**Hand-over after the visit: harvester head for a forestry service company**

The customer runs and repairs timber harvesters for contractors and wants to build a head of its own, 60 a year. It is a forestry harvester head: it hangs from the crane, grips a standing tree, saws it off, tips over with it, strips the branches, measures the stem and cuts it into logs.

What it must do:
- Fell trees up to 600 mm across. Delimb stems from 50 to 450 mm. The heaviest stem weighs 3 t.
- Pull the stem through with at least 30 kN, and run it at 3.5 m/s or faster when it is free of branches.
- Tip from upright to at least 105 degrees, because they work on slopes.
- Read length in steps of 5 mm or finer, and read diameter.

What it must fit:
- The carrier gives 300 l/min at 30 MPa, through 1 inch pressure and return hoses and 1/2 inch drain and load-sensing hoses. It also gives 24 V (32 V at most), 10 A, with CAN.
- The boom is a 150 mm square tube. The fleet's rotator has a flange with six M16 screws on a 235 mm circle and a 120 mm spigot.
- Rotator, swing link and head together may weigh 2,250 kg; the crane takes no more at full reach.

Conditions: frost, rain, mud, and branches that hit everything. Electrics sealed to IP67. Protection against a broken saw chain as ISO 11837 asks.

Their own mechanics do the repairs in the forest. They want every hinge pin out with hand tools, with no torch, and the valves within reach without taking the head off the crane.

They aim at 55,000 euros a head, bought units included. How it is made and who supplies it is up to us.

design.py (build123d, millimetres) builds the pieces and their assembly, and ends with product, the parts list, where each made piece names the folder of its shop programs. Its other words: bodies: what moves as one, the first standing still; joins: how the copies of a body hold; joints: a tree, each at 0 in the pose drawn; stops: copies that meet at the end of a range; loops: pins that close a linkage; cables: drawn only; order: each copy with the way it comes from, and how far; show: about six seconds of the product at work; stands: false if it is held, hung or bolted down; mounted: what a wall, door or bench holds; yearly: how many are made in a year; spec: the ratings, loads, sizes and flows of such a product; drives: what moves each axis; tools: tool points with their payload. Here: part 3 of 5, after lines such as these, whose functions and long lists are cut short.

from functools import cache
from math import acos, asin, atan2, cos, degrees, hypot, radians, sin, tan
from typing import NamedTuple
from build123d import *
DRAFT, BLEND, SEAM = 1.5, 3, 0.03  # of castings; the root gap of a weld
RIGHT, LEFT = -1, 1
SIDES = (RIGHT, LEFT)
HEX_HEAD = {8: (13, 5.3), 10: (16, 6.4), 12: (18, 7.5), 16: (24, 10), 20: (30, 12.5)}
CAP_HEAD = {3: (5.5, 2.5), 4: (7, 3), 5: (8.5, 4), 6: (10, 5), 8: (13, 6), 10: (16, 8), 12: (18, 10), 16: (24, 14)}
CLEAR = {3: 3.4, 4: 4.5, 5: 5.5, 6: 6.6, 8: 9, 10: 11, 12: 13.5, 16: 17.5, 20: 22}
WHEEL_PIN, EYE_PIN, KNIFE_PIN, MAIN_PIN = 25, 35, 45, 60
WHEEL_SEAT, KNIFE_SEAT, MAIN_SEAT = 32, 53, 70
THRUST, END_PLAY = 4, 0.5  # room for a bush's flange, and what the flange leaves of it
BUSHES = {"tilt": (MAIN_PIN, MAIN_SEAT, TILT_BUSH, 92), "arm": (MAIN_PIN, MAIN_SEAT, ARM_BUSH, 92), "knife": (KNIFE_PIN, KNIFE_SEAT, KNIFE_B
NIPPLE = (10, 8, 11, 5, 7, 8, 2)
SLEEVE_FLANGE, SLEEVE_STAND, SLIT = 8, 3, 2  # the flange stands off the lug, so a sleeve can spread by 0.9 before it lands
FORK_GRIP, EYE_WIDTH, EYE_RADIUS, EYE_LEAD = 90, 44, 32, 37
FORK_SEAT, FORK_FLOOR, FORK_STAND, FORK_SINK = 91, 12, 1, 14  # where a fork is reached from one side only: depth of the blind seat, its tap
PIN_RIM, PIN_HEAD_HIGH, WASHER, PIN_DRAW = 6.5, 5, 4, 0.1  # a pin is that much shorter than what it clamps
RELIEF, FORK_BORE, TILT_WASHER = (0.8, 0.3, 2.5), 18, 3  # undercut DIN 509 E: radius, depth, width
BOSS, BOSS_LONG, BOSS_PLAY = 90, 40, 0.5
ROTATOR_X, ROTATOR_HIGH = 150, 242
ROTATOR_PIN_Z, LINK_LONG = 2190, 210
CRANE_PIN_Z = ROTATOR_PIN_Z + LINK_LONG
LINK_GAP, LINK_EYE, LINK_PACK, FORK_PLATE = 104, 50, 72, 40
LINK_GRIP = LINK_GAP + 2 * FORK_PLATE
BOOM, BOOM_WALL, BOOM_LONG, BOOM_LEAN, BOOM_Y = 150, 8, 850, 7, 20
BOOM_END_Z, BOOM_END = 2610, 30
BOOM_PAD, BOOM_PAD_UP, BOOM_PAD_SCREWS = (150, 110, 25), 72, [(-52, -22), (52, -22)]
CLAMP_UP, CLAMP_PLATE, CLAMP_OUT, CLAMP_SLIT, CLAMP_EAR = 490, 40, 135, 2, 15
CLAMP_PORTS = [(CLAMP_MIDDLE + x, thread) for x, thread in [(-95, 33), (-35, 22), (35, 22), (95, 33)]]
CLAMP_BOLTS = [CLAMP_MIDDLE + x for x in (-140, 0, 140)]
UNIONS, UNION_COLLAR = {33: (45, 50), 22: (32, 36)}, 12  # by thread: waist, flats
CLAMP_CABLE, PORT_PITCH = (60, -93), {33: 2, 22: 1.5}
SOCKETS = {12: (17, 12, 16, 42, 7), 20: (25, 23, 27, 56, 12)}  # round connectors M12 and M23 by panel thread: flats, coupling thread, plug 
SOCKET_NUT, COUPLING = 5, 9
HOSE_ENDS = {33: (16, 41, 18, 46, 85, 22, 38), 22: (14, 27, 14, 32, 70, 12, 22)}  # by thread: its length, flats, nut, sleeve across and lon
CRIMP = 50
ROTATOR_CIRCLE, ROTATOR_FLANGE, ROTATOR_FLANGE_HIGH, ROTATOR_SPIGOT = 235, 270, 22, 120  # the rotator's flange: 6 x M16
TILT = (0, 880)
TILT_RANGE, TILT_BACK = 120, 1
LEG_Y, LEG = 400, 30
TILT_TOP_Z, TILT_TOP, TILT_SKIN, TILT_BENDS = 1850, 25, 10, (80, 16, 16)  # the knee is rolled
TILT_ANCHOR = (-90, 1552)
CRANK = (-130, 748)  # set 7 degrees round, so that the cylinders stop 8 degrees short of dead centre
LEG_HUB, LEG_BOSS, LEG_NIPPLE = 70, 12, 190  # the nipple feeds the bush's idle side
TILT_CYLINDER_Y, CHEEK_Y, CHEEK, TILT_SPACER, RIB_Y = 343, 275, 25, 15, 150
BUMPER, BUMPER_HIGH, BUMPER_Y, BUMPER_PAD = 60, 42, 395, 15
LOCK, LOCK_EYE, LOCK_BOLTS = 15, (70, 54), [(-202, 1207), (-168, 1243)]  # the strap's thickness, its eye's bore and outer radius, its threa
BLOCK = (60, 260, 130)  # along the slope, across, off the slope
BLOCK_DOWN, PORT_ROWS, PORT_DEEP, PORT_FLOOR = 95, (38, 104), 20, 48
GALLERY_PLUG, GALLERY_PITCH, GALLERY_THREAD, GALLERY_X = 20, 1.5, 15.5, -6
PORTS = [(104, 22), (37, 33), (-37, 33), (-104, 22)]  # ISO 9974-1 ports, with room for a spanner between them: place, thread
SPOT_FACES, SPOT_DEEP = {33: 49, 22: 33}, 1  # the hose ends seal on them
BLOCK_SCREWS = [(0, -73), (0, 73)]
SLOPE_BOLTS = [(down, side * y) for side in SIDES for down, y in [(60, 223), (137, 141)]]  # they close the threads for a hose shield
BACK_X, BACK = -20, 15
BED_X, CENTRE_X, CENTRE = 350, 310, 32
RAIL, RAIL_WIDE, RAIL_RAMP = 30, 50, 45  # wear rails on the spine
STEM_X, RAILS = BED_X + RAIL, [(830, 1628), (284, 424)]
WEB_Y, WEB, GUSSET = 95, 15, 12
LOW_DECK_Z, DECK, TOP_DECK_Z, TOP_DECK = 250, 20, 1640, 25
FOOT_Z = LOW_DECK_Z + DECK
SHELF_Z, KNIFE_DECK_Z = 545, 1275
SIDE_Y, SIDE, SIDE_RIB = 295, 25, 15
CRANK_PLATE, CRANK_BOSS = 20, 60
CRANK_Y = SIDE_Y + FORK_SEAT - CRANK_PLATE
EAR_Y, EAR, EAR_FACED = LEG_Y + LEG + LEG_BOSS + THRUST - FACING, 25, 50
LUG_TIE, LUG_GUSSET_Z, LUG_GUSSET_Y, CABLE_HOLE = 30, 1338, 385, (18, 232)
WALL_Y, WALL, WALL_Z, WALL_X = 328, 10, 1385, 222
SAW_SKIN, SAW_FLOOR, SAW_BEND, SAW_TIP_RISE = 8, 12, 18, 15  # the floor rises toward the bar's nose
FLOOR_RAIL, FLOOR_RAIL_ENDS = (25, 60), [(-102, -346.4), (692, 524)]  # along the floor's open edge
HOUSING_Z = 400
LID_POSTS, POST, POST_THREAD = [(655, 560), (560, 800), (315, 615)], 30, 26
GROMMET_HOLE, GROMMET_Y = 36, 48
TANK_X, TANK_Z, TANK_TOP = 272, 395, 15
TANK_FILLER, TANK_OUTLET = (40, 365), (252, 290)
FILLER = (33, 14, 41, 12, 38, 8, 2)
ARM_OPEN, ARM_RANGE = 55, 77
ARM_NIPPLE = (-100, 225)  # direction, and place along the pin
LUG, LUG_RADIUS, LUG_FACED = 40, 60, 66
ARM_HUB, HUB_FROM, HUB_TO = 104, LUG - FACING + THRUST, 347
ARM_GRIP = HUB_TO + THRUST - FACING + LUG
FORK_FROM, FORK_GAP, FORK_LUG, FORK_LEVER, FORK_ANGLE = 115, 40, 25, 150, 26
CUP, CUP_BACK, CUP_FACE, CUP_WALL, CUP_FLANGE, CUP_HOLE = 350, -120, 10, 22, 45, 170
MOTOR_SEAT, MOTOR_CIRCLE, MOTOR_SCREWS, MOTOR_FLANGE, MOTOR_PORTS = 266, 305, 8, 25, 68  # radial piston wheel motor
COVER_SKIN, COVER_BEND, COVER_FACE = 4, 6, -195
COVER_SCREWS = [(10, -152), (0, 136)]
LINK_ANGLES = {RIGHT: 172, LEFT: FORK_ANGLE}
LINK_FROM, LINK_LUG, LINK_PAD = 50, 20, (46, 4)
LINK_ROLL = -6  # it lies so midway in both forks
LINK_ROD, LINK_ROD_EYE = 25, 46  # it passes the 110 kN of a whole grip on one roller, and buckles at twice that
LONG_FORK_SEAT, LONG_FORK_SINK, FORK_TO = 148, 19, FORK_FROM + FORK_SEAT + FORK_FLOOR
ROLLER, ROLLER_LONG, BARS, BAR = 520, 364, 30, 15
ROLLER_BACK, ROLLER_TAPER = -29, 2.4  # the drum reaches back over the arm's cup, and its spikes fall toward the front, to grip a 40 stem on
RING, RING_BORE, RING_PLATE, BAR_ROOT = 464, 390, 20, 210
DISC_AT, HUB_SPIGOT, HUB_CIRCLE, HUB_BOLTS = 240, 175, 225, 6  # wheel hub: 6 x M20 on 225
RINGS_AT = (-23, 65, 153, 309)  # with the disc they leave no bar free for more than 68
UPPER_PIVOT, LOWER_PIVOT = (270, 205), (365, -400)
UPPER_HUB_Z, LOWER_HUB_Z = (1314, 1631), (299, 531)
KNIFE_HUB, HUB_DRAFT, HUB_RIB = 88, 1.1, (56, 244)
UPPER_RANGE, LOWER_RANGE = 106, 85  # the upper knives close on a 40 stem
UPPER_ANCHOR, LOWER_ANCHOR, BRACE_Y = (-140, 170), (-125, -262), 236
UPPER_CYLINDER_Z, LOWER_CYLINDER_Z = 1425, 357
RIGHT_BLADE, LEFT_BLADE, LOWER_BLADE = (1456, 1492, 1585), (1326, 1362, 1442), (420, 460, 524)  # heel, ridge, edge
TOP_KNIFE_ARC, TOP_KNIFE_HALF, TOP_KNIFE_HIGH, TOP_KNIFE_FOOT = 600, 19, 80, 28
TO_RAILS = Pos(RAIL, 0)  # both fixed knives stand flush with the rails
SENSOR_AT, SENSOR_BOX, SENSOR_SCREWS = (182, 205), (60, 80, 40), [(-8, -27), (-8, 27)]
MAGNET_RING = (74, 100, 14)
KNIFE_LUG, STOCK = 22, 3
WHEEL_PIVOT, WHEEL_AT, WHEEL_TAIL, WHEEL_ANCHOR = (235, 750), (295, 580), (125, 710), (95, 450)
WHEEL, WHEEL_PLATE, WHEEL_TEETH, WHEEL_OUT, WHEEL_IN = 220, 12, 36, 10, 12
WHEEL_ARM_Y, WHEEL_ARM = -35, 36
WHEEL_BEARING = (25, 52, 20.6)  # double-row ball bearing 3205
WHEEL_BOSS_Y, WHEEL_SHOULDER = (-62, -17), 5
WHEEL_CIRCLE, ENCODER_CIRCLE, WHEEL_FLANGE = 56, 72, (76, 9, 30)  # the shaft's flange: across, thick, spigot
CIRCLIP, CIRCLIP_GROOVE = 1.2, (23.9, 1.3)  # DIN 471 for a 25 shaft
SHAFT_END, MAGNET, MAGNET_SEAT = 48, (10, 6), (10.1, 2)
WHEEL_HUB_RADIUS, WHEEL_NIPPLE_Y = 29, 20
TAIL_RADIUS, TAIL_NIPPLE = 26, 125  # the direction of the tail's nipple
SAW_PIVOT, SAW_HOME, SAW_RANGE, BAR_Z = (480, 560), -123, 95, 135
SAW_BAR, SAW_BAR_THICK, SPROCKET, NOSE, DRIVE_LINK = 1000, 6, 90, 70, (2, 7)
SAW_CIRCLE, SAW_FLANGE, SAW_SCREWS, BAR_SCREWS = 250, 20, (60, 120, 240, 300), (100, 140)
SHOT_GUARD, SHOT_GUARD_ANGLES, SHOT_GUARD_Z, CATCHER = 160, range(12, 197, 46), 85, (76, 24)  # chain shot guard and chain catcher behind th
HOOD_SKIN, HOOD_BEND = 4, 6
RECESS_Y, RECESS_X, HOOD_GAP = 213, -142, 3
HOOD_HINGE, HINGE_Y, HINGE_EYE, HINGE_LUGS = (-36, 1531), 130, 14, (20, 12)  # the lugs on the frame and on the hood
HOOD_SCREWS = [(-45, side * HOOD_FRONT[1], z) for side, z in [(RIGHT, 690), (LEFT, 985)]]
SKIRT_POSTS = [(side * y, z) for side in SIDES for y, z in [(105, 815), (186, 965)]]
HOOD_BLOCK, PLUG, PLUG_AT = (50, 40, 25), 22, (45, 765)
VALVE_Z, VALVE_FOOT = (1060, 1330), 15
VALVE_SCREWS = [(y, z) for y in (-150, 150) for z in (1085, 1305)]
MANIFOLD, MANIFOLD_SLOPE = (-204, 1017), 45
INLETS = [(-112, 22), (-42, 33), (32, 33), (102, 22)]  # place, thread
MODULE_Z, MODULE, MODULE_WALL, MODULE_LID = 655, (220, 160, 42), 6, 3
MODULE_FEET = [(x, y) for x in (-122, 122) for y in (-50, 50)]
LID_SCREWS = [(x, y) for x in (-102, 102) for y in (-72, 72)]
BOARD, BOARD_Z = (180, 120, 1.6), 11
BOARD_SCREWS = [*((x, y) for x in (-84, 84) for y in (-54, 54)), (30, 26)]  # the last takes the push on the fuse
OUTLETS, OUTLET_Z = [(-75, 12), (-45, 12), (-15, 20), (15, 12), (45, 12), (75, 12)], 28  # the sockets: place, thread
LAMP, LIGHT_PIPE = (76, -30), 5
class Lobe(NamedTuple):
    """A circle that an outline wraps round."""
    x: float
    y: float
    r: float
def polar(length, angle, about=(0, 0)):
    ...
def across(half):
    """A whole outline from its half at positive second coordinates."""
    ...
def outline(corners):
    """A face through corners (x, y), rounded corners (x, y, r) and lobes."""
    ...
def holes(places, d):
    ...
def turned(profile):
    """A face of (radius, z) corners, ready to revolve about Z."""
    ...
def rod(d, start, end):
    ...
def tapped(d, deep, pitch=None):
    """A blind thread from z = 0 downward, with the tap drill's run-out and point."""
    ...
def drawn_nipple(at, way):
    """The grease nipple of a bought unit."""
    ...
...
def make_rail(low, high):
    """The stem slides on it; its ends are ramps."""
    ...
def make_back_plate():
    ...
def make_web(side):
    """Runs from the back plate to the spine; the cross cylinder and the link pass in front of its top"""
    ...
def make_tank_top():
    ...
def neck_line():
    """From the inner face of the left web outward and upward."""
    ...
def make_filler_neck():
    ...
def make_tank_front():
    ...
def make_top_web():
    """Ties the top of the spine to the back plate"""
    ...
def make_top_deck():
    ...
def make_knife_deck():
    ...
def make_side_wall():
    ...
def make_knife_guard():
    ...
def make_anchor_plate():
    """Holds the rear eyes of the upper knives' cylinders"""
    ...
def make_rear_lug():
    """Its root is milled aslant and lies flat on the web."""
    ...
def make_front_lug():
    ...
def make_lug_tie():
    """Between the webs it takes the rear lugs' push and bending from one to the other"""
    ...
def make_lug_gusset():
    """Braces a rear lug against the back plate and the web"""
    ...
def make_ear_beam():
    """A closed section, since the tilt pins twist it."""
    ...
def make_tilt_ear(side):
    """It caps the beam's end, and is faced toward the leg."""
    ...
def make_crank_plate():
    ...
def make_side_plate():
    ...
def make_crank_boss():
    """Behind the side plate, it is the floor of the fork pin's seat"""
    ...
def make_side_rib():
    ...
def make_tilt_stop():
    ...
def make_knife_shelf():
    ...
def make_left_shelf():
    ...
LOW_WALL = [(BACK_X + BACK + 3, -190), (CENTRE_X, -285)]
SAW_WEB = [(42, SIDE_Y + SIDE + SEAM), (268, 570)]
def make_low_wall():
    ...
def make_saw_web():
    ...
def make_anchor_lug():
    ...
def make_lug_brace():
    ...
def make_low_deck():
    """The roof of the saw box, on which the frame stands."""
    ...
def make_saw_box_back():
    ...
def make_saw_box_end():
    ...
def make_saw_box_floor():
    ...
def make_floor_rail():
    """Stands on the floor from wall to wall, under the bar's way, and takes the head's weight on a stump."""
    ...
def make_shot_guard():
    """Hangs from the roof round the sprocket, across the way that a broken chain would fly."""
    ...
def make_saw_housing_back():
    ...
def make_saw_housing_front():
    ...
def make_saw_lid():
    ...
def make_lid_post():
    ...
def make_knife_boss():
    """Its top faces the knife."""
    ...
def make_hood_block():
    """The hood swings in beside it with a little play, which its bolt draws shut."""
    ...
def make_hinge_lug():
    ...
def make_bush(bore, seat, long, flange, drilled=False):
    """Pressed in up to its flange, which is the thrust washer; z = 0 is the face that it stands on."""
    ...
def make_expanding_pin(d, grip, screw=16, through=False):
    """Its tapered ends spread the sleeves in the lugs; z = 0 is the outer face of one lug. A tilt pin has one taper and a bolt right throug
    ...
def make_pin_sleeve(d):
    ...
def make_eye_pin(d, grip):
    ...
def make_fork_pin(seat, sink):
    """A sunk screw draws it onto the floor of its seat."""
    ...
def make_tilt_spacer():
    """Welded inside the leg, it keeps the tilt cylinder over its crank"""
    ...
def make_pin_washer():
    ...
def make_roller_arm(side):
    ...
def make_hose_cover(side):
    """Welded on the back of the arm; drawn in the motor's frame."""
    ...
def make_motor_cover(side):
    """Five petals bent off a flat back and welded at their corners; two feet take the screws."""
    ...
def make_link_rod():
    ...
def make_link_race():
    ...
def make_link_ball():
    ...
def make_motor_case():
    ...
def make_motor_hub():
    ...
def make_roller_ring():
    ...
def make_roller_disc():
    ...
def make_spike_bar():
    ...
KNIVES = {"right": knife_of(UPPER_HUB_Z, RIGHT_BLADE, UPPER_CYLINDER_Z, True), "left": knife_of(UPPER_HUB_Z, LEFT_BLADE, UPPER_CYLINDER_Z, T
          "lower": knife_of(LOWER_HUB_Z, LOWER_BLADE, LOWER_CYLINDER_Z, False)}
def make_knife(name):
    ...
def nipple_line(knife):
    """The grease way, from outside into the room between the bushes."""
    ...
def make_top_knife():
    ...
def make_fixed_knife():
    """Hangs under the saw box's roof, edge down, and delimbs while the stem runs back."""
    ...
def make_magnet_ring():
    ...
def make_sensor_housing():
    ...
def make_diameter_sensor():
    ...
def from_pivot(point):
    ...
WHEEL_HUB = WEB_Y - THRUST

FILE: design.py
def wheel_arm_casting():
    """Drawn in x and z about its pivot; the third axis runs toward the right side."""
    middle = -WHEEL_ARM_Y
    with BuildPart() as arm:
        with Locations((0, 0, middle)):
            add(drafted(outline([Lobe(0, 0, 36), Lobe(*from_pivot(WHEEL_TAIL), TAIL_RADIUS), (-22, -62, 30), Lobe(*from_pivot(WHEEL_AT), 50)]), WHEEL_ARM / 2, WHEEL_ARM / 2, 4))
            add(drafted(Face(Wire.make_circle(WHEEL_HUB_RADIUS)), WHEEL_HUB + STOCK - middle, WHEEL_HUB + STOCK + middle))
            add(Pos(*from_pivot(WHEEL_AT)) * drafted(Face(Wire.make_circle(45)), STOCK - WHEEL_BOSS_Y[0] - middle))
        fillet(inside_corners(arm.part), BLEND)
    return arm.part


def make_wheel_arm():
    x, y = from_pivot(WHEEL_AT)
    face, floor = -WHEEL_BOSS_Y[0], WHEEL_SHOULDER - WHEEL_BOSS_Y[1]
    with BuildPart() as arm:
        add(wheel_arm_casting())
        for z in (-WHEEL_HUB - 10, WHEEL_HUB):
            add(rod(70, (0, 0, z), (0, 0, z + 10)), mode=Mode.SUBTRACT)
        Hole(WHEEL_SEAT / 2, WEB_Y)
        add(rod(NIPPLE[0], (0, 0, -WHEEL_NIPPLE_Y), (WHEEL_HUB_RADIUS, 0, -WHEEL_NIPPLE_Y)), mode=Mode.SUBTRACT)
        with Locations(from_pivot(WHEEL_TAIL)):
            Hole(WHEEL_PIN / 2, WEB_Y)
            add(rod(NIPPLE[0], (0, 0, -WHEEL_ARM_Y), (*polar(TAIL_RADIUS + 1, TAIL_NIPPLE), -WHEEL_ARM_Y)), mode=Mode.SUBTRACT)
        with Locations((x, y)):
            add(rod(100, (0, 0, face), (0, 0, face + 10)), mode=Mode.SUBTRACT)
            add(rod(WHEEL_BEARING[1], (0, 0, floor), (0, 0, face)), mode=Mode.SUBTRACT)
            Hole(WHEEL_BEARING[1] / 2 - 4, WEB_Y)
            with Locations(*((*p, face) for p in ring_of(ENCODER_CIRCLE, 3))):
                add(tapped(6, 14), mode=Mode.SUBTRACT)
    return arm.part


def make_measuring_wheel():
    step = 360 / WHEEL_TEETH
    with BuildPart() as wheel:
        with BuildSketch():
            add(outline([polar(WHEEL / 2 - drop, (k + share) * step) for k in range(WHEEL_TEETH) for share, drop in [(-0.06, 0), (0.06, 0), (0.5, 11)]]))
            holes([(0, 0)], WHEEL_FLANGE[2] + 0.4)
            holes(ring_of(WHEEL_CIRCLE, 4), CLEAR[8])
        extrude(amount=WHEEL_PLATE)
    return wheel.part


def make_wheel_shaft():
    """z = 0 is the face that the wheel lies on."""
    shoulder = WHEEL_SHOULDER - WHEEL_BOSS_Y[1] - WHEEL_PLATE / 2
    r, end, clip = WHEEL_BEARING[0] / 2 + 0.005, SHAFT_END, shoulder + WHEEL_BEARING[2]
    flange, thick, spigot = WHEEL_FLANGE
    with BuildPart() as shaft:
        revolve(turned([(0, -10), (spigot / 2 - 1, -10), (spigot / 2, -9), (spigot / 2, 0), (flange / 2, 0), (flange / 2, thick), (16, thick), (16, shoulder), (r, shoulder), (r, end - 1), (r - 1, end), (0, end)]), Axis.Z)
        with BuildSketch(Plane.XY.offset(clip)):
            Circle(r + 1)
            Circle(CIRCLIP_GROOVE[0] / 2, mode=Mode.SUBTRACT)
        extrude(amount=CIRCLIP_GROOVE[1], mode=Mode.SUBTRACT)
        with Locations((0, 0, end)):
            Hole(MAGNET_SEAT[0] / 2, MAGNET_SEAT[1])
        with PolarLocations(WHEEL_CIRCLE / 2, 4):
            Hole(8 / 2, 10)
    return shaft.part


def make_bearing_ring(inner):
    bore, outside, wide = WHEEL_BEARING
    split_at = (bore + outside) / 4 - 2
    with BuildPart() as ring:
        revolve(turned([(bore / 2, 0), (split_at - 1, 0), (split_at - 1, 4), (split_at + 2, 4), (split_at + 2, wide - 4), (split_at - 1, wide - 4), (split_at - 1, wide), (bore / 2, wide)] if inner else
                       [(outside / 2, 0), (outside / 2, wide), (split_at - 0.5, wide), (split_at - 0.5, wide - 3.95), (split_at + 2.02, wide - 3.95), (split_at + 2.02, 3.95), (split_at - 0.5, 3.95), (split_at - 0.5, 0)]), Axis.Z)
    return ring.part


def make_encoder_magnet():
    with BuildPart() as magnet:
        Cylinder(MAGNET[0] / 2, MAGNET[1], align=(Align.CENTER, Align.CENTER, Align.MIN))
    return magnet.part


def make_circlip():
    with BuildPart() as clip:
        with BuildSketch():
            Circle(15)
            with Locations((13.5, 0)):
                RectangleRounded(6, 12, 2)
            Circle(CIRCLIP_GROOVE[0] / 2, mode=Mode.SUBTRACT)
            with Locations((14, 0)):
                Rectangle(8, 2, mode=Mode.SUBTRACT)
            holes([(14, -3.3), (14, 3.3)], 2)
        extrude(amount=CIRCLIP)
    return clip.part


def make_encoder():
    deep = WHEEL_BOSS_Y[1] - WHEEL_BOSS_Y[0] - WHEEL_SHOULDER - WHEEL_BEARING[2]
    with BuildPart() as encoder:
        revolve(turned([(0, -2), (21, -2), (21, -deep), (WHEEL_BEARING[1] / 2 - 0.05, -deep), (WHEEL_BEARING[1] / 2 - 0.05, 0), (43, 0), (43, 8), (26, 8), (26, 18), (0, 18)]), Axis.Z)
        with PolarLocations(ENCODER_CIRCLE / 2, 3):
            Hole(CLEAR[6] / 2, 20)
    return encoder.part


# ---------------------------------------------------------------- cylinders

class Ram(NamedTuple):
    """A bought cylinder along x, with its pins along z."""
    bore: float
    rod: float
    ends: tuple  # pin to pin, as drawn and at the ends of the travel
    neck: float  # from the base pin to the barrel
    spare: float  # from the barrel to the rod's pin when it is in
    base: tuple  # the base eye's faces
    kind: str = "eye"
    pin: float = EYE_PIN
    reserve: float = 0  # stroke that is left when it is in
    greased: int = -1  # the side that the eyes' nipples are on


PISTON, GLAND_LONG, BALL = 25, 34, 52
_eye_y = [on_arm(LEFT, FORK_LEVER, FORK_ANGLE + shut, FORK_FROM + FORK_GRIP / 2).Y for shut in (0, ARM_RANGE)]
RAMS = {
    "tilt": Ram(70, 40, tuple(apart(TILT_ANCHOR, swung(CRANK, TILT, a)) for a in (0, TILT_BACK, -TILT_RANGE)), 24, 62, (-41.5, 41.5), reserve=7, greased=1),  # it cannot bottom even at dead centre, so the buffers take the whole blow
    "arm": Ram(80, 45, tuple(2 * y for y in _eye_y), 80, 90, (-9, 9), "ball"),
    "upper": Ram(63, 32, tuple(apart((UPPER_ANCHOR[0], -UPPER_ANCHOR[1]), swung(UPPER_TIP, (UPPER_PIVOT[0], -UPPER_PIVOT[1]), a)) for a in (0, UPPER_RANGE)), 48, 70, (-24, 24), greased=1),
    "lower": Ram(70, 36, tuple(apart(LOWER_ANCHOR, swung(LOWER_TIP, LOWER_PIVOT, a)) for a in (0, LOWER_RANGE)), 16, 66, (-86, 86)),
    "wheel": Ram(32, 20, tuple(apart(WHEEL_ANCHOR, swung(WHEEL_TAIL, WHEEL_PIVOT, a)) for a in (0, WHEEL_OUT, -WHEEL_IN)), 14, 75, (WHEEL_ARM_Y - WEB_Y + 1, WHEEL_ARM_Y + WEB_Y - 1), "clevis", WHEEL_PIN),
}


def ram_room(ram):
    """Where the bore starts and ends, and where the barrel ends."""
    shortest = min(ram.ends) - ram.reserve
    end = shortest - ram.spare
    return end - GLAND_LONG - max(ram.ends) + shortest - PISTON - 1, end - GLAND_LONG, end


def ram_ports(name):
    """Along the barrel: the piston side's port and the rod side's. The cross cylinder's is piped back, so that both hoses stay outside the webs."""
    floor, top, _ = ram_room(RAMS[name])
    return floor + 12, floor + 52 if name == "arm" else top - 4


def ram_eye(ram, faces, toward, radius):
    with BuildPart() as eye:
        if ram.kind == "ball":
            extrude(Pos(0, 0, faces[0]) * outline([Lobe(0, 0, 41), (toward * 92, -20), (toward * 92, 20)]), faces[1] - faces[0])
            Sphere(BALL / 2 + 0.03, mode=Mode.SUBTRACT)
            add(drawn_nipple((-toward * 41, 0, 0), (-toward, 0, 0)))
        else:
            add(rod(2 * radius, (0, 0, faces[0]), (0, 0, faces[1])))
            add(drawn_nipple((0, ram.greased * radius, 0), (0, ram.greased, 0)))
    return eye.part


def make_barrel(name):
    ram = RAMS[name]
    floor, top, end = ram_room(ram)
    r = ram.bore / 2 + 6
    with BuildPart() as barrel:
        revolve(outline([(ram.neck, 0), (ram.neck, r, 6), (end - 12, r), (end - 12, r - 5), (end, r - 5), (end, ram.rod / 2 + 0.05), (top, ram.rod / 2 + 0.05), (top, ram.bore / 2), (floor, ram.bore / 2), (floor, 0)]), Axis.X)
        add(ram_eye(ram, ram.base, 1, 22 if ram.kind == "clevis" else EYE_RADIUS))
        if ram.kind != "ball":
            if ram.neck > 30:
                add(rod(44, (15, 0, 0), (ram.neck + 2, 0, 0)))
            Hole(ram.pin / 2, 200)
        for x in ram_ports(name):
            add(rod(ram.bore / 4 + 8, (x, ram.bore / 2 + 1, 0), (x, r + 7, 0)))
        if name == "lower":
            add(rod(16, (EYE_RADIUS - 6, 0, r + 4), (top - 4, 0, r + 4)))
        if name == "arm":
            add(rod(20, (floor + 44, -r - 4, 0), (top, -r - 4, 0)))
    return barrel.part


def make_piston_rod(name):
    ram = RAMS[name]
    long = min(ram.ends) - ram.reserve - ram_room(ram)[0] - 0.5
    with BuildPart() as piston:
        add(rod(ram.bore - 0.1, (-long, 0, 0), (PISTON - long, 0, 0)))
        add(rod(ram.rod, (-long, 0, 0), ({"ball": -ram.spare + 8, "clevis": -50, "eye": -22}[ram.kind], 0, 0)))
        if ram.kind == "clevis":
            extrude(Pos(0, 0, -FORK_GRIP / 2) * outline([Lobe(0, 0, 22), (-58, -16), (-58, 16)]), FORK_GRIP)
            with Locations((-6, 0)):
                Box(68, 60, WHEEL_ARM + 2, mode=Mode.SUBTRACT)
        else:
            add(ram_eye(ram, ram.base if ram.kind == "ball" else (-EYE_WIDTH / 2, EYE_WIDTH / 2), -1, EYE_RADIUS))
        if ram.kind != "ball":
            Hole(ram.pin / 2, 200)
    return piston.part


def make_eye_ball():
    with BuildPart() as ball:
        Sphere(BALL / 2)
        Box(BALL, BALL, 32, mode=Mode.INTERSECT)
        Cylinder(19.5, FORK_GAP - 2)
        Hole(EYE_PIN / 2, BALL)
    return ball.part


# ---------------------------------------------------------------- saw: z = 0 is the middle of the bar

def make_saw_unit():
    deck = FOOT_Z - BAR_Z
    with BuildPart() as unit:
        revolve(turned([(15.05, 31), (98, 31), (98, deck + SAW_FLANGE), (70, deck + SAW_FLANGE), (70, deck + 70), (58, deck + 80), (58, deck + 116, 10), (0, deck + 116), (0, 120), (15.05, 120)]), Axis.Z)
        revolve(turned([(60, 31), (60, 70), (80, 70), (80, 31)]), Axis.Z, mode=Mode.SUBTRACT)
        with BuildSketch(Plane.XY.offset(deck)):
            add(outline([Lobe(*polar(SAW_CIRCLE / 2, angle), 20) for angle in SAW_SCREWS[:2]] + [Lobe(-10, 0, 100)] + [Lobe(*polar(SAW_CIRCLE / 2, angle), 20) for angle in SAW_SCREWS[2:]] + [Lobe(135, 0, 40)]))
            holes([polar(SAW_CIRCLE / 2, angle) for angle in SAW_SCREWS], CLEAR[16])
        extrude(amount=SAW_FLANGE)
        add(rod(56, (-130, -64, deck + 46), (110, -64, deck + 46)))
    return unit.part


def make_bar_holder():
    with BuildPart() as holder:
        revolve(turned([(16, 9), (95, 9), (95, 30.9), (79.95, 30.9), (79.95, 69.9), (60.05, 69.9), (60.05, 30.9), (16, 30.9)]), Axis.Z)
        extrude(Pos(0, 0, SAW_BAR_THICK / 2) * outline([(72, -26), Lobe(138, 0, 26), (72, 26)]), 27)
        add(rod(CATCHER[1], (-CATCHER[0], 0, -20), (-CATCHER[0], 0, 10)))
        with Locations(*((x, 0) for x in BAR_SCREWS)):
            Hole(12 / 2, 28)
    return holder.part


def make_sprocket():
    with BuildPart() as sprocket:
        revolve(turned([(0, -8), (SPROCKET / 2, -8), (SPROCKET / 2, 8), (15, 8), (15, 119.9), (0, 119.9)]), Axis.Z)
        with PolarLocations(31, 7):
            Hole(7, 8)
    return sprocket.part


def drive_links(play=0):
    """The chain's tongue, which runs in the groove round the bar."""
    wide, deep = DRIVE_LINK
    with BuildPart() as tongue:
        with BuildSketch():
            add(outline([Lobe(0, 0, SPROCKET / 2 + 2), Lobe(SAW_BAR, 0, NOSE / 2 + 2)]))
            add(outline([Lobe(0, 0, SPROCKET / 2 + 0.03), Lobe(SAW_BAR, 0, NOSE / 2 - deep - play)]), mode=Mode.SUBTRACT)
        extrude(amount=(wide + play) / 2, both=True)
    return tongue.part


def make_saw_bar():
    with BuildPart() as bar:
        with BuildSketch():
            half = SPROCKET / 2 - (SPROCKET - NOSE) / 2 * 260 / SAW_BAR
            add(outline(across([(62, 28, 10), (260, half, 300), Lobe(SAW_BAR, 0, NOSE / 2)])))
            holes([(x, 0) for x in BAR_SCREWS], CLEAR[12])
        extrude(amount=SAW_BAR_THICK / 2, both=True)
        add(drive_links(0.1), mode=Mode.SUBTRACT)
    return bar.part


def make_bar_clamp():
    with BuildPart() as clamp:
        with BuildSketch():
            add(outline([Lobe(x, 0, 24) for x in BAR_SCREWS]))
            holes([(x, 0) for x in BAR_SCREWS], CLEAR[12])
        extrude(amount=10)
    return clamp.part

def make_saw_chain():
    def rail(x, out):
        return (x, SPROCKET / 2 - (SPROCKET - NOSE) / 2 * x / SAW_BAR + out)

    cutters = [rail(x + step, out) for x in range(30, SAW_BAR - 40, 41) for step, out in [(0, 7), (2, 13), (20, 11), (24, 7)]]
    with BuildPart() as chain:
        with BuildSketch():
            add(outline([Lobe(0, 0, SPROCKET / 2 + 7), *cutters, Lobe(SAW_BAR, 0, NOSE / 2 + 7), *((SAW_BAR - x, -rail(SAW_BAR - x, y - rail(x, 0)[1])[1]) for x, y in cutters)]))
            add(outline([Lobe(0, 0, SPROCKET / 2 + 0.03), Lobe(SAW_BAR, 0, NOSE / 2 + 0.03)]), mode=Mode.SUBTRACT)
        extrude(amount=4, both=True)
        add(drive_links())
    return chain.part


# ---------------------------------------------------------------- valves, electrics and small bought parts

def inlet(y):
    """On the valve pack's slanted face, toward the hoses' loop."""
    x, z = polar(1, 270 - MANIFOLD_SLOPE)
    return facing((MANIFOLD[0], y, MANIFOLD[1]), (x, 0, z), (0, 1, 0))


def make_valve_pack():
    low, high = VALVE_Z
    with BuildPart() as pack:
        with BuildSketch(Plane.YZ.offset(BACK_X)):
            with Locations((0, (low + high) / 2)):
                RectangleRounded(340, high - low, 15)
            holes(VALVE_SCREWS, CLEAR[12])
        extrude(amount=-VALVE_FOOT)
        add(Solid.make_box(205, 236, high - low - 8, Plane((BACK_X - VALVE_FOOT - 205, -118, low + 4))))
        mouth = [polar(along, 180 - MANIFOLD_SLOPE, MANIFOLD) for along in (-40, 40)]
        extrude(sideways(LEFT, -140, 330) * outline([*mouth, (mouth[1][0], low + 5), (RECESS_X - 16, low + 5), (RECESS_X - 16, mouth[0][1])]), 330, (0, -1, 0))
        for y, d in INLETS:
            add(inlet(y) * rod(d, (0, 0, 0), (0, 0, -PORT_DEEP)), mode=Mode.SUBTRACT)
        add(Solid.make_box(60, 480, 110, Plane((-190, -240, 1140))))
        for z in range(low + 70, high - 50, 48):
            for x in (-85, -160):
                add(rod(40, (x, -182, z), (x, 182, z)))
        for y in (-70, 0, 70):
            add(rod(54, (-240, y, low + 25), (-240, y, high - 25)))
    return pack.part


def make_module_box():
    long, wide, high = MODULE
    with BuildPart() as box:
        with BuildSketch():
            RectangleRounded(long + 46, wide - 30, 8)
            holes(MODULE_FEET, CLEAR[6])
        extrude(amount=5)
        with BuildSketch():
            RectangleRounded(long, wide, 8)
        extrude(amount=high)
        with BuildSketch(Plane.XY.offset(5)):
            RectangleRounded(long - 2 * MODULE_WALL, wide - 2 * MODULE_WALL, 3)
            holes(LID_SCREWS, 14)
        extrude(amount=high, mode=Mode.SUBTRACT)
        for x, y in BOARD_SCREWS:
            add(rod(8, (x, y, 4), (x, y, BOARD_Z)))
            add(rod(3, (x, y, 2), (x, y, BOARD_Z)), mode=Mode.SUBTRACT)
        for x, y in LID_SCREWS:
            add(rod(4, (x, y, high - 14), (x, y, high)), mode=Mode.SUBTRACT)
        for x, d in OUTLETS:
            add(rod(d, (x, wide / 2 - MODULE_WALL - 1, OUTLET_Z), (x, wide, OUTLET_Z)), mode=Mode.SUBTRACT)
    return box.part


def make_module_lid():
    with BuildPart() as lid:
        with BuildSketch():
            RectangleRounded(*MODULE[:2], 8)
            holes(LID_SCREWS, CLEAR[4])
            holes([LAMP], LIGHT_PIPE)
        extrude(amount=MODULE_LID)
    return lid.part


def make_light_pipe():
    with BuildPart() as pipe:
        revolve(turned([(0, -30), (LIGHT_PIPE / 2 + 0.02, -30), (LIGHT_PIPE / 2 + 0.02, 0), (4, 0), (4, 1.5, 1), (0, 1.5)]), Axis.Z)
    return pipe.part


def make_board():
    with BuildPart() as board:
        with BuildSketch():
            Rectangle(*BOARD[:2])
            holes(BOARD_SCREWS, 3.2)
        extrude(amount=BOARD[2])
    return board.part


def make_fitting(thread, deep, flats, nut, sleeve, long, bore, hose=0):
    """A gland, grease nipple, filler plug or crimped hose end: thread down from z = 0, hexagon and sleeve above."""
    with BuildPart() as fitting:
        add(rod(thread, (0, 0, -deep), (0, 0, 0)))
        extrude(outline(ring_of(flats / cos(radians(30)), 6)), nut)
        revolve(turned([(0, nut), (sleeve / 2 - sleeve / 8, nut), (sleeve / 2 - sleeve / 8, nut + long / 5), (sleeve / 2, nut + long / 4), (sleeve / 2, nut + long), (0, nut + long)]), Axis.Z)
        Hole(bore / 2, nut + long + deep)
        if hose:
            add(rod(hose, (0, 0, nut + long - CRIMP), (0, 0, nut + long)), mode=Mode.SUBTRACT)
    return fitting.part


def make_socket(thread):
    """A sealed panel socket with flying leads."""
    flats, coupling, _, _, cable = SOCKETS[thread]
    with BuildPart() as socket:
        add(rod(thread, (0, 0, -8), (0, 0, 0)))
        extrude(outline(ring_of(flats / cos(radians(30)), 6)), SOCKET_NUT)
        add(rod(coupling, (0, 0, SOCKET_NUT), (0, 0, SOCKET_NUT + COUPLING)))
        Hole(cable / 2, 20)
    return socket.part


def make_cable_plug(thread):
    """Keyed, and locked on its socket by its nut."""
    _, coupling, d, long, cable = SOCKETS[thread]
    with BuildPart() as plug:
        revolve(turned([(coupling / 2, 0), (d / 2, 0), (d / 2, 14), (d / 2 - 1, 15), (d / 2 - 1, long - 12), (cable / 2 + 1.5, long), (cable / 2, long), (cable / 2, COUPLING + 1), (coupling / 2, COUPLING + 1)]), Axis.Z)
    return plug.part


def make_hood_plug():
    with BuildPart() as plug:
        revolve(turned([(0, -HOOD_SKIN - 3), (PLUG / 2 - 1, -HOOD_SKIN - 3), (PLUG / 2 + 0.1, -HOOD_SKIN), (PLUG / 2 + 0.1, 0), (PLUG / 2 + 4, 0), (PLUG / 2 + 2, 3), (0, 4)]), Axis.Z)
    return plug.part


def make_grommet():
    r = GROMMET_HOLE / 2 + 0.1
    with BuildPart() as grommet:
        revolve(turned([(12, -3, 2), (r + 2.5, -3, 1), (r + 2.5, 0), (r, 0), (r, BACK), (r + 2.5, BACK), (r + 2.5, BACK + 3, 1), (12, BACK + 3, 2)]), Axis.Z)
    return grommet.part


def make_tilt_washer():
    with BuildPart() as washer:
        with BuildSketch():
            Circle(15)
            Circle(8.5, mode=Mode.SUBTRACT)
        extrude(amount=TILT_WASHER)
    return washer.part


def make_bolt(d, long):
    flats, high = HEX_HEAD[d]
    with BuildPart() as bolt:
        add(rod(d, (0, 0, -long), (0, 0, 0)))
        extrude(outline(ring_of(flats / cos(radians(30)), 6)), high)
    return bolt.part


def make_cap_screw(d, long):
    head, key = CAP_HEAD[d]
    with BuildPart() as screw:
        add(rod(d, (0, 0, -long), (0, 0, 0)))
        add(rod(head, (0, 0, 0), (0, 0, d)))
        extrude(Pos(0, 0, 0.45 * d) * outline(ring_of(key / cos(radians(30)), 6)), d, mode=Mode.SUBTRACT)
    return screw.part


def make_screw_plug(d, long):
    with BuildPart() as screw:
        add(rod(d, (0, 0, -long), (0, 0, 0)))
        extrude(Pos(0, 0, -0.4 * long) * outline(ring_of(d / 2 / cos(radians(30)), 6)), d, mode=Mode.SUBTRACT)
    return screw.part


# ---------------------------------------------------------------- where everything sits

UP, DOWN, FORWARD, REARWARD = (0, 0, 1), (0, 0, -1), (1, 0, 0), (-1, 0, 0)
OVER = Rot(180, 0, 0)


def outward(side):
    return (0, side, 0)


def spot(point, y):
    """A point drawn in x and z, at that y."""
    return (point[0], y, point[1])


def level(z):
    return Pos(0, 0, z)


def crosswise(x):
    return Plane.YZ.offset(x).location


def ram_places(base, tip, pins):
    way = Vector(tip) - Vector(base)
    return facing(base, pins, way), facing(tip, pins, way)


def both_ends(place, grip):
    return [place, place * Pos(0, 0, -grip) * OVER]


def nipple_place(name, hub, blade):
    """On the drafted outside of a knife's hub."""
    (x, y, z), _ = nipple_line(KNIVES[name])
    way = Vector(x, -y if name == "left" else y).normalized()
    return facing(Vector(hub[0], hub[1], blade[1] + z) + way * (KNIFE_HUB / 2 - (abs(z) - 7) * tan(radians(HUB_DRAFT))), way)


boom_place = Pos(ROTATOR_X, BOOM_Y, BOOM_END_Z + BOOM_END) * Rot(BOOM_LEAN, 0, 0)
link_place = Pos(ROTATOR_X, 0, ROTATOR_PIN_Z)
rotator_place = Pos(ROTATOR_X, 0, TILT_TOP_Z)
pad_places = [Pos(0, side * BUMPER_Y) * HORN_FACE.location for side in SIDES]
motor_places = [arm_place(side) * MOTOR for side in SIDES]
link_rod_place = facing((LINK_EYES[0] + LINK_EYES[1]) / 2, ARMS_WAY - LINK_WAY * ARMS_WAY.dot(LINK_WAY), LINK_WAY) * Rot(LINK_ROLL, 0, 0)
link_ends = [link_rod_place * Pos(end * LINK_ROD_LONG / 2, 0) for end in SIDES]
tie_place = facing(spot(tuple(rear_lug_plane(LEFT).from_local_coords((LUG / 2 * tan(radians(ROOT_SLANT)) - LUG_LONG, 0, LUG / 2)))[::2], 0), ARMS_WAY, outward(LEFT))
upper_pivots = [(UPPER_PIVOT[0], side * UPPER_PIVOT[1]) for side in SIDES]
knife_hubs = [(*pivot, UPPER_HUB_Z) for pivot in upper_pivots] + [(*LOWER_PIVOT, LOWER_HUB_Z)]
nipple_places = [nipple_place(*knife) for knife in zip(KNIVES, knife_hubs, (RIGHT_BLADE, LEFT_BLADE, LOWER_BLADE))]
wheel_arm_place = Pos(spot(WHEEL_PIVOT, 0)) * Rot(90, 0, 0)
wheel_place = Pos(spot(WHEEL_AT, 0)) * Rot(90, 0, 0)
leg_way = spot(polar(1, LEG_NIPPLE), 0)
nipple_places += [*(arm_place(side) * Rot(0, 0, -side * ARM_NIPPLE[0]) * facing((ARM_HUB / 2, 0, ARM_NIPPLE[1]), FORWARD) for side in SIDES),
                  *(facing(spot(polar(LEG_HUB, LEG_NIPPLE, TILT), side * (LEG_Y + LEG / 2)), leg_way) for side in SIDES),
                  wheel_arm_place * facing((WHEEL_HUB_RADIUS - (WHEEL_NIPPLE_Y - WHEEL_ARM_Y - 7) * tan(radians(DRAFT)), 0, -WHEEL_NIPPLE_Y), FORWARD),
                  wheel_arm_place * facing((*polar(TAIL_RADIUS, TAIL_NIPPLE, from_pivot(WHEEL_TAIL)), -WHEEL_ARM_Y), polar(1, TAIL_NIPPLE)),
                  *(facing(eye + LINK_WAY * end * LINK_ROD_EYE, LINK_WAY * end) for end, eye in zip(SIDES, LINK_EYES))]
rail_places = [facing((BED_X, -RAIL_WIDE / 2, low), outward(LEFT), UP) for low, _ in RAILS]
tank_ports = [facing(spot(TANK_OUTLET, side * WEB_GRIP / 2), outward(side)) for side in SIDES]
bearing_z = WHEEL_SHOULDER - WHEEL_BOSS_Y[1]
module_place = facing((BACK_X, 0, MODULE_Z), REARWARD, outward(RIGHT))
clamp_place = boom_place * level(CLAMP_UP)
gland_place, crane_socket = both_ends(clamp_place * Pos(*CLAMP_CABLE, CLAMP_PLATE), CLAMP_PLATE)
socket_places = {d: [module_place * Pos(x, MODULE[1] / 2, OUTLET_Z) * Rot(-90, 0, 0) for x, size in OUTLETS if size == d] + [crane_socket] * (d == 12) for d in SOCKETS}
union_places = {d: [clamp_place * Pos(x, -CLAMP_OUT) for x, size in CLAMP_PORTS if size == d] for d in UNIONS}
clamp_bolts = [clamp_place * facing((x, -CLAMP_OUT - CLAMP_SLIT / 2 - CLAMP_EAR, CLAMP_PLATE / 2), outward(RIGHT)) for x in CLAMP_BOLTS]
boom_pad_place = boom_place * facing((-BOOM / 2, 0, BOOM_PAD_UP), REARWARD, outward(RIGHT))
filler_place = facing(neck_line() @ 1, neck_line() % 1)
hinge_screws = [facing(spot(HOOD_HINGE, side * (HINGE_Y + HINGE_LUGS[0])), outward(side)) for side in SIDES]
sensor_places = [Pos(SENSOR_AT[0], side * SENSOR_AT[1], TOP_DECK_Z) for side in SIDES]
port_places = {d: [BLOCK_PLACE * Pos(BLOCK[0] / 2 - SPOT_DEEP, y, z) * Rot(0, 90, 0) for z in PORT_ROWS for y, size in PORTS if size == d] +
               [end for place in union_places[d] for end in both_ends(place * level(CLAMP_PLATE + UNION_COLLAR), CLAMP_PLATE + 2 * UNION_COLLAR)] +
               [inlet(y) for y, size in INLETS if size == d] for d in HOSE_ENDS}
arm_eyes = [on_arm(side, FORK_LEVER, FORK_ANGLE, FORK_FROM + FORK_GRIP / 2) for side in SIDES]

tilt_rams = [ram_places(spot(TILT_ANCHOR, side * TILT_CYLINDER_Y), spot(CRANK, side * TILT_CYLINDER_Y), outward(LEFT)) for side in SIDES]
upper_rams = [ram_places((UPPER_ANCHOR[0], side * UPPER_ANCHOR[1], UPPER_CYLINDER_Z), (UPPER_TIP[0], -side * UPPER_TIP[1], UPPER_CYLINDER_Z), (0, 0, -side)) for side in SIDES]
lower_ram = ram_places((*LOWER_ANCHOR, LOWER_CYLINDER_Z), (*LOWER_TIP, LOWER_CYLINDER_Z), UP)
arm_ram = ram_places(*arm_eyes, -ARMS_WAY)
wheel_ram = ram_places(spot(WHEEL_ANCHOR, WHEEL_ARM_Y), spot(WHEEL_TAIL, WHEEL_ARM_Y), outward(RIGHT))

# Cylinder pins, each by the place of its head and the body that it is fast in
TILT_GRIP = TILT_OUT - CHEEK_Y
short_pins = [*((Pos(UPPER_ANCHOR[0], side * UPPER_ANCHOR[1], UPPER_CYLINDER_Z + FORK_GRIP / 2), "frame") for side in SIDES),
              *((Pos(UPPER_TIP[0], -side * UPPER_TIP[1], UPPER_CYLINDER_Z + FORK_GRIP / 2), name) for side, name in zip(SIDES, ("right knife", "left knife"))),
              (Pos(*LOWER_TIP, LOWER_CYLINDER_Z + FORK_GRIP / 2), "lower knife"), (arm_place(RIGHT) * Pos(*polar(FORK_LEVER, LINK_ANGLES[RIGHT]), LINK_FROM) * OVER, "right arm")]
tail_pins = [(facing(spot(WHEEL_TAIL, WHEEL_ARM_Y + FORK_GRIP / 2), outward(LEFT)), "wheel rod")]
right_fork, long_fork_pin = (arm_place(side) * Pos(*polar(FORK_LEVER, -side * FORK_ANGLE), start - FORK_STAND) * OVER for side, start in zip(SIDES, (FORK_FROM, LINK_FROM)))
fork_pins = [right_fork, *(facing(spot(CRANK, side * (SIDE_Y + FORK_SEAT + FORK_STAND)), outward(side)) for side in SIDES)]
tilt_eye_pins = [(facing(spot(TILT_ANCHOR, side * CHEEK_Y), outward(-side)), "tilt frame") for side in SIDES]
long_pins = [(Pos(*LOWER_ANCHOR, ANCHOR_LUG_Z + DECK), "frame")]
wheel_pins = [(facing(spot(point, WEB_GRIP / 2), outward(LEFT)), "frame") for point in (WHEEL_PIVOT, WHEEL_ANCHOR)]
eye_pins = [(place, body, f"{name}-{k}", grip)
            for name, pins, grip in [("Eye pin", short_pins, FORK_GRIP), ("Tail pin", tail_pins, FORK_GRIP), ("Tilt eye pin", tilt_eye_pins, TILT_GRIP), ("Long eye pin", long_pins, LONG_GRIP), ("Wheel pin", wheel_pins, WEB_GRIP)]
            for k, (place, body) in enumerate(pins, 1)]

# Expanding pins
UPPER_GRIP, LOWER_GRIP = (high - low + 2 * (THRUST + BOSS_LONG) for low, high in (UPPER_HUB_Z, LOWER_HUB_Z))
TILT_PIN_GRIP = EAR_Y + EAR - SIDE_Y - SIDE
link_pins = [facing((ROTATOR_X + LINK_GRIP / 2, 0, CRANE_PIN_Z), FORWARD), facing((ROTATOR_X, -LINK_GRIP / 2, ROTATOR_PIN_Z), outward(RIGHT))]
knife_pins = [Pos(x, y, high + THRUST + BOSS_LONG) for x, y, (_, high) in knife_hubs]
arm_pins = [pin_plane(side).location * OVER for side in SIDES]
tilt_pins = [facing(spot(TILT, side * (EAR_Y + EAR)), outward(side)) for side in SIDES]
small_sleeves = [end for place, grip in zip(link_pins + knife_pins, (LINK_GRIP, LINK_GRIP, UPPER_GRIP, UPPER_GRIP, LOWER_GRIP)) for end in both_ends(place, grip)]
large_sleeves = [end for place in arm_pins for end in both_ends(place, ARM_GRIP)]
knife_bushes = [end for x, y, (low, high) in knife_hubs for end in both_ends(Pos(x, y, high), high - low)]
ON_SLEEVE = Pos(0, 0, SLEEVE_STAND + SLEEVE_FLANGE)

if __name__ == "__main__":
    def copies(piece, places):
        return [place * piece for place in places]

    def pair(piece, y, thick):
        return copies(piece, [sideways(side, y, thick) for side in SIDES])

    assembly = Compound(children=[
        boom_place * make_boom_tip(),  # Boom tip-1
        Pos(ROTATOR_X, 0, BOOM_END_Z) * make_boom_end(),  # Boom end-1
        *copies(make_boom_fork(), [Pos(0, 0, CRANE_PIN_Z) * crosswise(ROTATOR_X + x) for x in (-LINK_GRIP / 2, LINK_GRIP / 2 - FORK_PLATE)]),  # Boom fork
        boom_pad_place * make_boom_pad(),  # Boom pad-1
        *copies(make_cap_screw(16, 20), [boom_pad_place * Pos(x, y, BOOM_PAD[2]) for x, y in BOOM_PAD_SCREWS]),  # Pad screw
        clamp_place * make_hose_clamp(),  # Hose clamp-1
        clamp_place * make_clamp_cap(),  # Clamp cap-1
        *copies(make_bolt(10, 35), clamp_bolts),  # Clamp bolt
        *copies(make_union(33), union_places[33]),  # Large union
        *copies(make_union(22), union_places[22]),  # Small union
        make_pressure_hose(),  # Pressure hose-1
        make_hose_guard(),  # Hose guard-1
        link_place * make_swing_link(),  # Swing link-1
        link_place * level(LINK_LONG) * crosswise(0) * make_link_brake(LINK_PACK, BOOM_END_Z - CRANE_PIN_Z),  # Upper brake-1
        link_place * Rot(-90, 0, 0) * make_link_brake(LINK_EYE, ROTATOR_PIN_Z - TILT_TOP_Z - ROTATOR_HIGH),  # Lower brake-1
        *copies(make_expanding_pin(KNIFE_PIN, LINK_GRIP), link_pins),  # Link pin
        rotator_place * make_rotator_housing(),  # Rotator housing-1
        rotator_place * make_rotator_shaft(),  # Rotator shaft-1
        *copies(make_cap_screw(16, 45), [Pos(x, y, TILT_TOP_Z + ROTATOR_FLANGE_HIGH) for x, y in ROTATOR_SCREWS]),  # Rotator screw

        level(TILT_UNDER) * make_tilt_top(),  # Tilt top-1
        make_tilt_rear_plate(),  # Tilt rear plate-1
        make_tilt_shoulder(RIGHT),  # Right shoulder-1
        make_tilt_shoulder(LEFT),  # Left shoulder-1
        *pair(make_tilt_leg(), LEG_Y, LEG),  # Tilt leg
        *copies(make_leg_boss(), [facing(spot(TILT, side * y), outward(side * way)) for side in SIDES for y, way in [(TILT_OUT, 1), (LEG_Y, -1)]]),  # Leg boss
        *pair(make_tilt_cheek(), CHEEK_Y, CHEEK),  # Tilt cheek
        *pair(make_tilt_rib(), RIB_Y, DECK),  # Tilt rib
        BELLY.location * make_tilt_belly(),  # Tilt belly-1
        *copies(make_bumper_pad(), pad_places),  # Bumper pad
        *copies(make_bumper(), [place * level(BUMPER_PAD) for place in pad_places]),  # Bumper
        *pair(make_lock_strap(), TILT_OUT, LOCK),  # Lock strap
        *copies(make_bolt(16, 40), [facing(spot(point, side * (TILT_OUT + LOCK)), outward(side)) for side in SIDES for point in LOCK_BOLTS]),  # Lock bolt
        *copies(make_bush(*BUSHES["tilt"], drilled=True), [facing(spot(TILT, side * (TILT_OUT + LEG_BOSS)), outward(side), leg_way) for side in SIDES]),  # Tilt bush
        *copies(make_tilt_spacer(), [facing(spot(TILT_ANCHOR, side * LEG_Y), outward(-side)) for side in SIDES]),  # Tilt spacer
        BLOCK_PLACE * make_hose_block(),  # Hose block-1
        *copies(make_cap_screw(10, 140), [BLOCK_PLACE * Pos(x, y, BLOCK[2]) for x, y in BLOCK_SCREWS]),  # Block screw
        *copies(make_screw_plug(GALLERY_PLUG, 10), [BLOCK_PLACE * Pos(GALLERY_X, y, BLOCK[2]) for y, _ in PORTS]),  # Gallery plug
        *copies(make_fitting(33, *HOSE_ENDS[33]), port_places[33]),  # Large hose end
        *copies(make_fitting(22, *HOSE_ENDS[22]), port_places[22]),  # Small hose end
        *copies(make_expanding_pin(MAIN_PIN, TILT_PIN_GRIP, through=True), tilt_pins),  # Tilt pin
        *copies(make_tilt_washer(), [place * ON_SLEEVE for place in tilt_pins]),  # Tilt washer
        *copies(make_bolt(16, 200), [place * ON_SLEEVE * level(TILT_WASHER) for place in tilt_pins]),  # Tilt bolt
        *copies(make_barrel("tilt"), [ram[0] for ram in tilt_rams]),  # Tilt barrel
        *copies(make_piston_rod("tilt"), [ram[1] for ram in tilt_rams]),  # Tilt rod

        make_frame_centre(),  # Frame centre-1
        rail_places[0] * make_rail(*RAILS[0]),  # Long rail-1
        rail_places[1] * make_rail(*RAILS[1]),  # Short rail-1
        crosswise(BACK_X) * make_back_plate(),  # Back plate-1
        sideways(RIGHT, WEB_Y, WEB) * make_web(RIGHT),  # Right web-1
        sideways(LEFT, WEB_Y, WEB) * make_web(LEFT),  # Left web-1
        level(TANK_Z) * make_tank_top(),  # Tank top-1
        crosswise(TANK_X) * make_tank_front(),  # Tank front-1
        make_filler_neck(),  # Filler neck-1
        filler_place * make_fitting(*FILLER),  # Filler plug-1
        tank_ports[0] * make_screw_plug(12, 8),  # Drain plug-1
        tank_ports[1] * make_fitting(12, 12, 17, 8, 14, 24, 6),  # Oil hose end-1
        *copies(make_grommet(), [crosswise(BACK_X) * Pos(side * GROMMET_Y, UPPER_CYLINDER_Z) for side in SIDES]),  # Grommet
        sideways(RIGHT, -DECK / 2, DECK) * make_top_web(),  # Top web-1
        level(TOP_DECK_Z) * make_top_deck(),  # Top deck-1
        level(KNIFE_DECK_Z) * make_knife_deck(),  # Knife deck-1
        *pair(make_side_wall(), WALL_Y, WALL),  # Side wall
        sideways(RIGHT, WALL_Y + WALL, GUSSET) * make_knife_guard(),  # Knife guard-1
        *copies(make_anchor_plate(), [level(UPPER_CYLINDER_Z + z) for z in (-FORK_GRIP / 2, FORK_GRIP / 2 - DECK)]),  # Anchor plate
        *copies(make_rear_lug(), [rear_lug_plane(side).location for side in SIDES]),  # Rear lug
        *copies(make_front_lug(), [pin_plane(side).location * level(ARM_GRIP) * OVER for side in SIDES]),  # Front lug
        tie_place * level(-LUG_TIE / 2) * make_lug_tie(),  # Lug tie-1
        *copies(make_lug_gusset(), [level(LUG_GUSSET_Z + GUSSET) * OVER, level(LUG_GUSSET_Z)]),  # Lug gusset
        Plane.XZ.location * make_ear_beam(),  # Ear beam-1
        sideways(RIGHT, EAR_Y, EAR) * make_tilt_ear(RIGHT),  # Right tilt ear-1
        sideways(LEFT, EAR_Y, EAR) * make_tilt_ear(LEFT),  # Left tilt ear-1
        *pair(make_crank_plate(), CRANK_Y, CRANK_PLATE),  # Crank plate
        *pair(make_side_plate(), SIDE_Y, SIDE),  # Side plate
        *copies(make_crank_boss(), [facing(spot(CRANK, side * SIDE_Y), outward(-side)) for side in SIDES]),  # Crank boss
        sideways(RIGHT, SIDE_Y + SIDE, SIDE_RIB) * make_side_rib(),  # Side rib-1
        *copies(make_tilt_stop(), [facing(spot(STOP_AT, side * (SIDE_Y + SIDE)), outward(side)) for side in SIDES]),  # Tilt stop
        level(SHELF_Z) * make_knife_shelf(),  # Knife shelf-1
        level(SHELF_Z) * make_left_shelf(),  # Left shelf-1
        wall_plane(*LOW_WALL, FOOT_Z).location * make_low_wall(),  # Low wall-1
        wall_plane(*SAW_WEB, FOOT_Z).offset(-GUSSET).location * make_saw_web(),  # Saw web-1
        level(ANCHOR_LUG_Z) * make_anchor_lug(),  # Anchor lug-1
        sideways(RIGHT, BRACE_Y, GUSSET) * make_lug_brace(),  # Lug brace-1
        level(LOW_DECK_Z) * make_low_deck(),  # Low deck-1
        make_saw_box_back(),  # Saw box back-1
        make_saw_box_end(),  # Saw box end-1
        make_saw_box_floor(),  # Saw box floor-1
        wall_plane(*FLOOR_RAIL_ENDS).offset(-FLOOR_RAIL[0]).location * make_floor_rail(),  # Floor rail-1
        make_shot_guard(),  # Shot guard-1
        make_saw_housing_back(),  # Saw housing back-1
        make_saw_housing_front(),  # Saw housing front-1
        *copies(make_lid_post(), [Pos(x, y, FOOT_Z) for x, y in LID_POSTS] + [facing((BACK_X, y, z), REARWARD) for y, z in SKIRT_POSTS]),  # Lid post
        level(HOUSING_Z - SAW_SKIN) * make_saw_lid(),  # Saw lid-1
        *copies(make_bolt(12, 25), [Pos(x, y, HOUSING_Z) for x, y in LID_POSTS]),  # Lid bolt
        TO_RAILS * level(LOW_DECK_Z) * OVER * make_fixed_knife(),  # Fixed knife-1
        *copies(make_cap_screw(12, 35), [Pos(x, y, FOOT_Z) for x, y in FIXED_KNIFE_HOLES]),  # Fixed knife screw
        *copies(make_knife_boss(), [end for x, y, (low, high) in knife_hubs for end in (Pos(x, y, low - THRUST - BOSS_LONG), Pos(x, y, high + THRUST + BOSS_LONG) * OVER)]),  # Knife boss
        *copies(make_hood_block(), [facing((x, y, z), (0, -y, 0), FORWARD) * level(HOOD_SKIN + END_PLAY) for x, y, z in HOOD_SCREWS]),  # Hood block
        *pair(make_hinge_lug(), HINGE_Y, HINGE_LUGS[0]),  # Hinge lug
        *copies(make_bolt(8, 12), [SLOPE.location * Pos(*place) for place in SLOPE_BOLTS] + [Pos(x, y, TOP_DECK_Z + TOP_DECK) for x, y in DECK_HOLES]),  # Blanking bolt

        arm_place(RIGHT) * make_roller_arm(RIGHT),  # Right arm-1
        arm_place(LEFT) * make_roller_arm(LEFT),  # Left arm-1
        motor_places[0] * make_hose_cover(RIGHT),  # Right hose cover-1
        motor_places[1] * make_hose_cover(LEFT),  # Left hose cover-1
        motor_places[0] * make_motor_cover(RIGHT),  # Right motor cover-1
        motor_places[1] * make_motor_cover(LEFT),  # Left motor cover-1
        *copies(make_bolt(8, 12), [place * Pos(x, -side * y, CUP_BACK - COVER_SKIN) * OVER for side, place in zip(SIDES, motor_places) for x, y in COVER_SCREWS]),  # Cover bolt

        *copies(make_bush(*BUSHES["arm"]), [end for place in arm_pins for end in both_ends(place * level(-HUB_FROM), HUB_TO - HUB_FROM)]),  # Arm bush
        *copies(make_expanding_pin(MAIN_PIN, ARM_GRIP), arm_pins),  # Arm pin
        link_rod_place * level(-LINK_ROD / 2) * make_link_rod(),  # Link rod-1
        *copies(make_link_race(), link_ends),  # Link race
        *copies(make_link_ball(), [facing(eye, pin_plane(side).z_dir) for side, eye in zip(SIDES, LINK_EYES)]),  # Link ball
        arm_ram[0] * make_barrel("arm"),  # Arm barrel-1
        arm_ram[1] * make_piston_rod("arm"),  # Arm rod-1
        *copies(make_eye_ball(), [facing(eye, pin_plane(side).z_dir) for side, eye in zip(SIDES, arm_eyes)]),  # Eye ball
        *copies(make_fork_pin(FORK_SEAT, FORK_SINK), fork_pins),  # Fork pin
        *copies(make_cap_screw(10, 90), [place * level(-FORK_SINK) for place in fork_pins]),  # Fork screw
        long_fork_pin * make_fork_pin(LONG_FORK_SEAT, LONG_FORK_SINK),  # Long fork pin-1
        long_fork_pin * level(-LONG_FORK_SINK) * make_cap_screw(10, 150),  # Long fork screw-1
        *copies(make_motor_case(), motor_places),  # Motor case
        *copies(make_motor_hub(), motor_places),  # Motor hub
        *copies(make_cap_screw(16, 50), [place * Pos(x, y, CUP_FACE + MOTOR_FLANGE) for place in motor_places for x, y in ring_of(MOTOR_CIRCLE, MOTOR_SCREWS, 22.5)]),  # Motor screw
        *copies(make_roller_ring(), [place * level(z) for place in motor_places for z in RINGS_AT]),  # Roller ring
        *copies(make_roller_disc(), [place * level(DISC_AT) for place in motor_places]),  # Roller disc
        *copies(make_spike_bar(), [place * level(ROLLER_BACK) * Rot(0, 0, k * 360 / BARS) * facing((0, -BAR / 2, 0), outward(LEFT), UP) for place in motor_places for k in range(BARS)]),  # Spike bar
        *copies(make_bolt(20, 50), [place * Pos(x, y, DISC_AT + RING_PLATE) for place in motor_places for x, y in ring_of(HUB_CIRCLE, HUB_BOLTS)]),  # Hub bolt

        Pos(*upper_pivots[0], RIGHT_BLADE[1]) * make_knife("right"),  # Right knife-1
        Pos(*upper_pivots[1], LEFT_BLADE[1]) * make_knife("left"),  # Left knife-1
        Pos(*LOWER_PIVOT, LOWER_BLADE[1]) * make_knife("lower"),  # Lower knife-1
        TO_RAILS * level(TOP_DECK_Z + TOP_DECK) * make_top_knife(),  # Top knife-1
        *copies(make_bolt(20, 50), [Pos(x, y, TOP_DECK_Z + TOP_DECK + TOP_KNIFE_FOOT) for x, y in TOP_KNIFE_HOLES]),  # Top knife bolt
        *copies(make_bush(*BUSHES["knife"]), knife_bushes),  # Knife bush
        *copies(make_expanding_pin(KNIFE_PIN, UPPER_GRIP), knife_pins[:2]),  # Upper knife pin
        knife_pins[2] * make_expanding_pin(KNIFE_PIN, LOWER_GRIP),  # Lower knife pin-1
        *copies(make_pin_sleeve(KNIFE_PIN), small_sleeves),  # Small sleeve
        *copies(make_pin_sleeve(MAIN_PIN), large_sleeves + tilt_pins),  # Large sleeve
        *copies(make_bolt(16, 35), [place * ON_SLEEVE for place in small_sleeves + large_sleeves]),  # Sleeve bolt
        *copies(make_barrel("upper"), [ram[0] for ram in upper_rams]),  # Upper barrel
        *copies(make_piston_rod("upper"), [ram[1] for ram in upper_rams]),  # Upper rod
        lower_ram[0] * make_barrel("lower"),  # Lower barrel-1
        lower_ram[1] * make_piston_rod("lower"),  # Lower rod-1
        *copies(make_eye_pin(EYE_PIN, FORK_GRIP), [place for place, _ in short_pins]),  # Eye pin
        *copies(make_eye_pin(WHEEL_PIN, FORK_GRIP), [place for place, _ in tail_pins]),  # Tail pin
        *copies(make_eye_pin(EYE_PIN, TILT_GRIP), [place for place, _ in tilt_eye_pins]),  # Tilt eye pin
        *copies(make_eye_pin(EYE_PIN, LONG_GRIP), [place for place, _ in long_pins]),  # Long eye pin
        *copies(make_eye_pin(WHEEL_PIN, WEB_GRIP), [place for place, _ in wheel_pins]),  # Wheel pin
        *copies(make_pin_washer(), [place * level(-grip) * OVER for place, _, _, grip in eye_pins]),  # Pin washer
        *copies(make_bolt(10, 20), [place * level(-grip - WASHER) * OVER for place, _, _, grip in eye_pins]),  # Pin bolt
        *copies(make_fitting(*NIPPLE), nipple_places),  # Grease nipple
        *copies(make_magnet_ring(), [Pos(*pivot, UPPER_HUB_Z[1] - MAGNET_RING[2]) for pivot in upper_pivots]),  # Magnet ring
        *copies(make_sensor_housing(), sensor_places),  # Sensor housing
        *copies(make_diameter_sensor(), [place * facing((-SENSOR_BOX[0] / 2, 0, -SENSOR_BOX[2] / 2), REARWARD, UP) for place in sensor_places]),  # Diameter sensor
        *copies(make_bolt(8, 35), [Pos(x, y, TOP_DECK_Z + TOP_DECK) for x, y in SENSOR_HOLES]),  # Sensor bolt

        wheel_arm_place * make_wheel_arm(),  # Wheel arm-1
        *copies(make_bush(*BUSHES["wheel"]), both_ends(wheel_arm_place * level(WHEEL_HUB), 2 * WHEEL_HUB)),  # Wheel bush
        wheel_place * level(-WHEEL_PLATE / 2) * make_measuring_wheel(),  # Measuring wheel-1
        wheel_place * level(WHEEL_PLATE / 2) * make_wheel_shaft(),  # Wheel shaft-1
        *copies(make_cap_screw(8, 20), [wheel_place * Pos(x, y, -WHEEL_PLATE / 2) * OVER for x, y in ring_of(WHEEL_CIRCLE, 4)]),  # Wheel screw
        wheel_place * level(bearing_z) * make_bearing_ring(inner=False),  # Bearing outer ring-1
        wheel_place * level(bearing_z) * make_bearing_ring(inner=True),  # Bearing inner ring-1
        wheel_place * level(bearing_z + WHEEL_BEARING[2] + 0.05) * make_circlip(),  # Circlip-1
        wheel_place * level(WHEEL_PLATE / 2 + SHAFT_END - MAGNET_SEAT[1]) * make_encoder_magnet(),  # Encoder magnet-1
        wheel_place * level(-WHEEL_BOSS_Y[0]) * make_encoder(),  # Length encoder-1
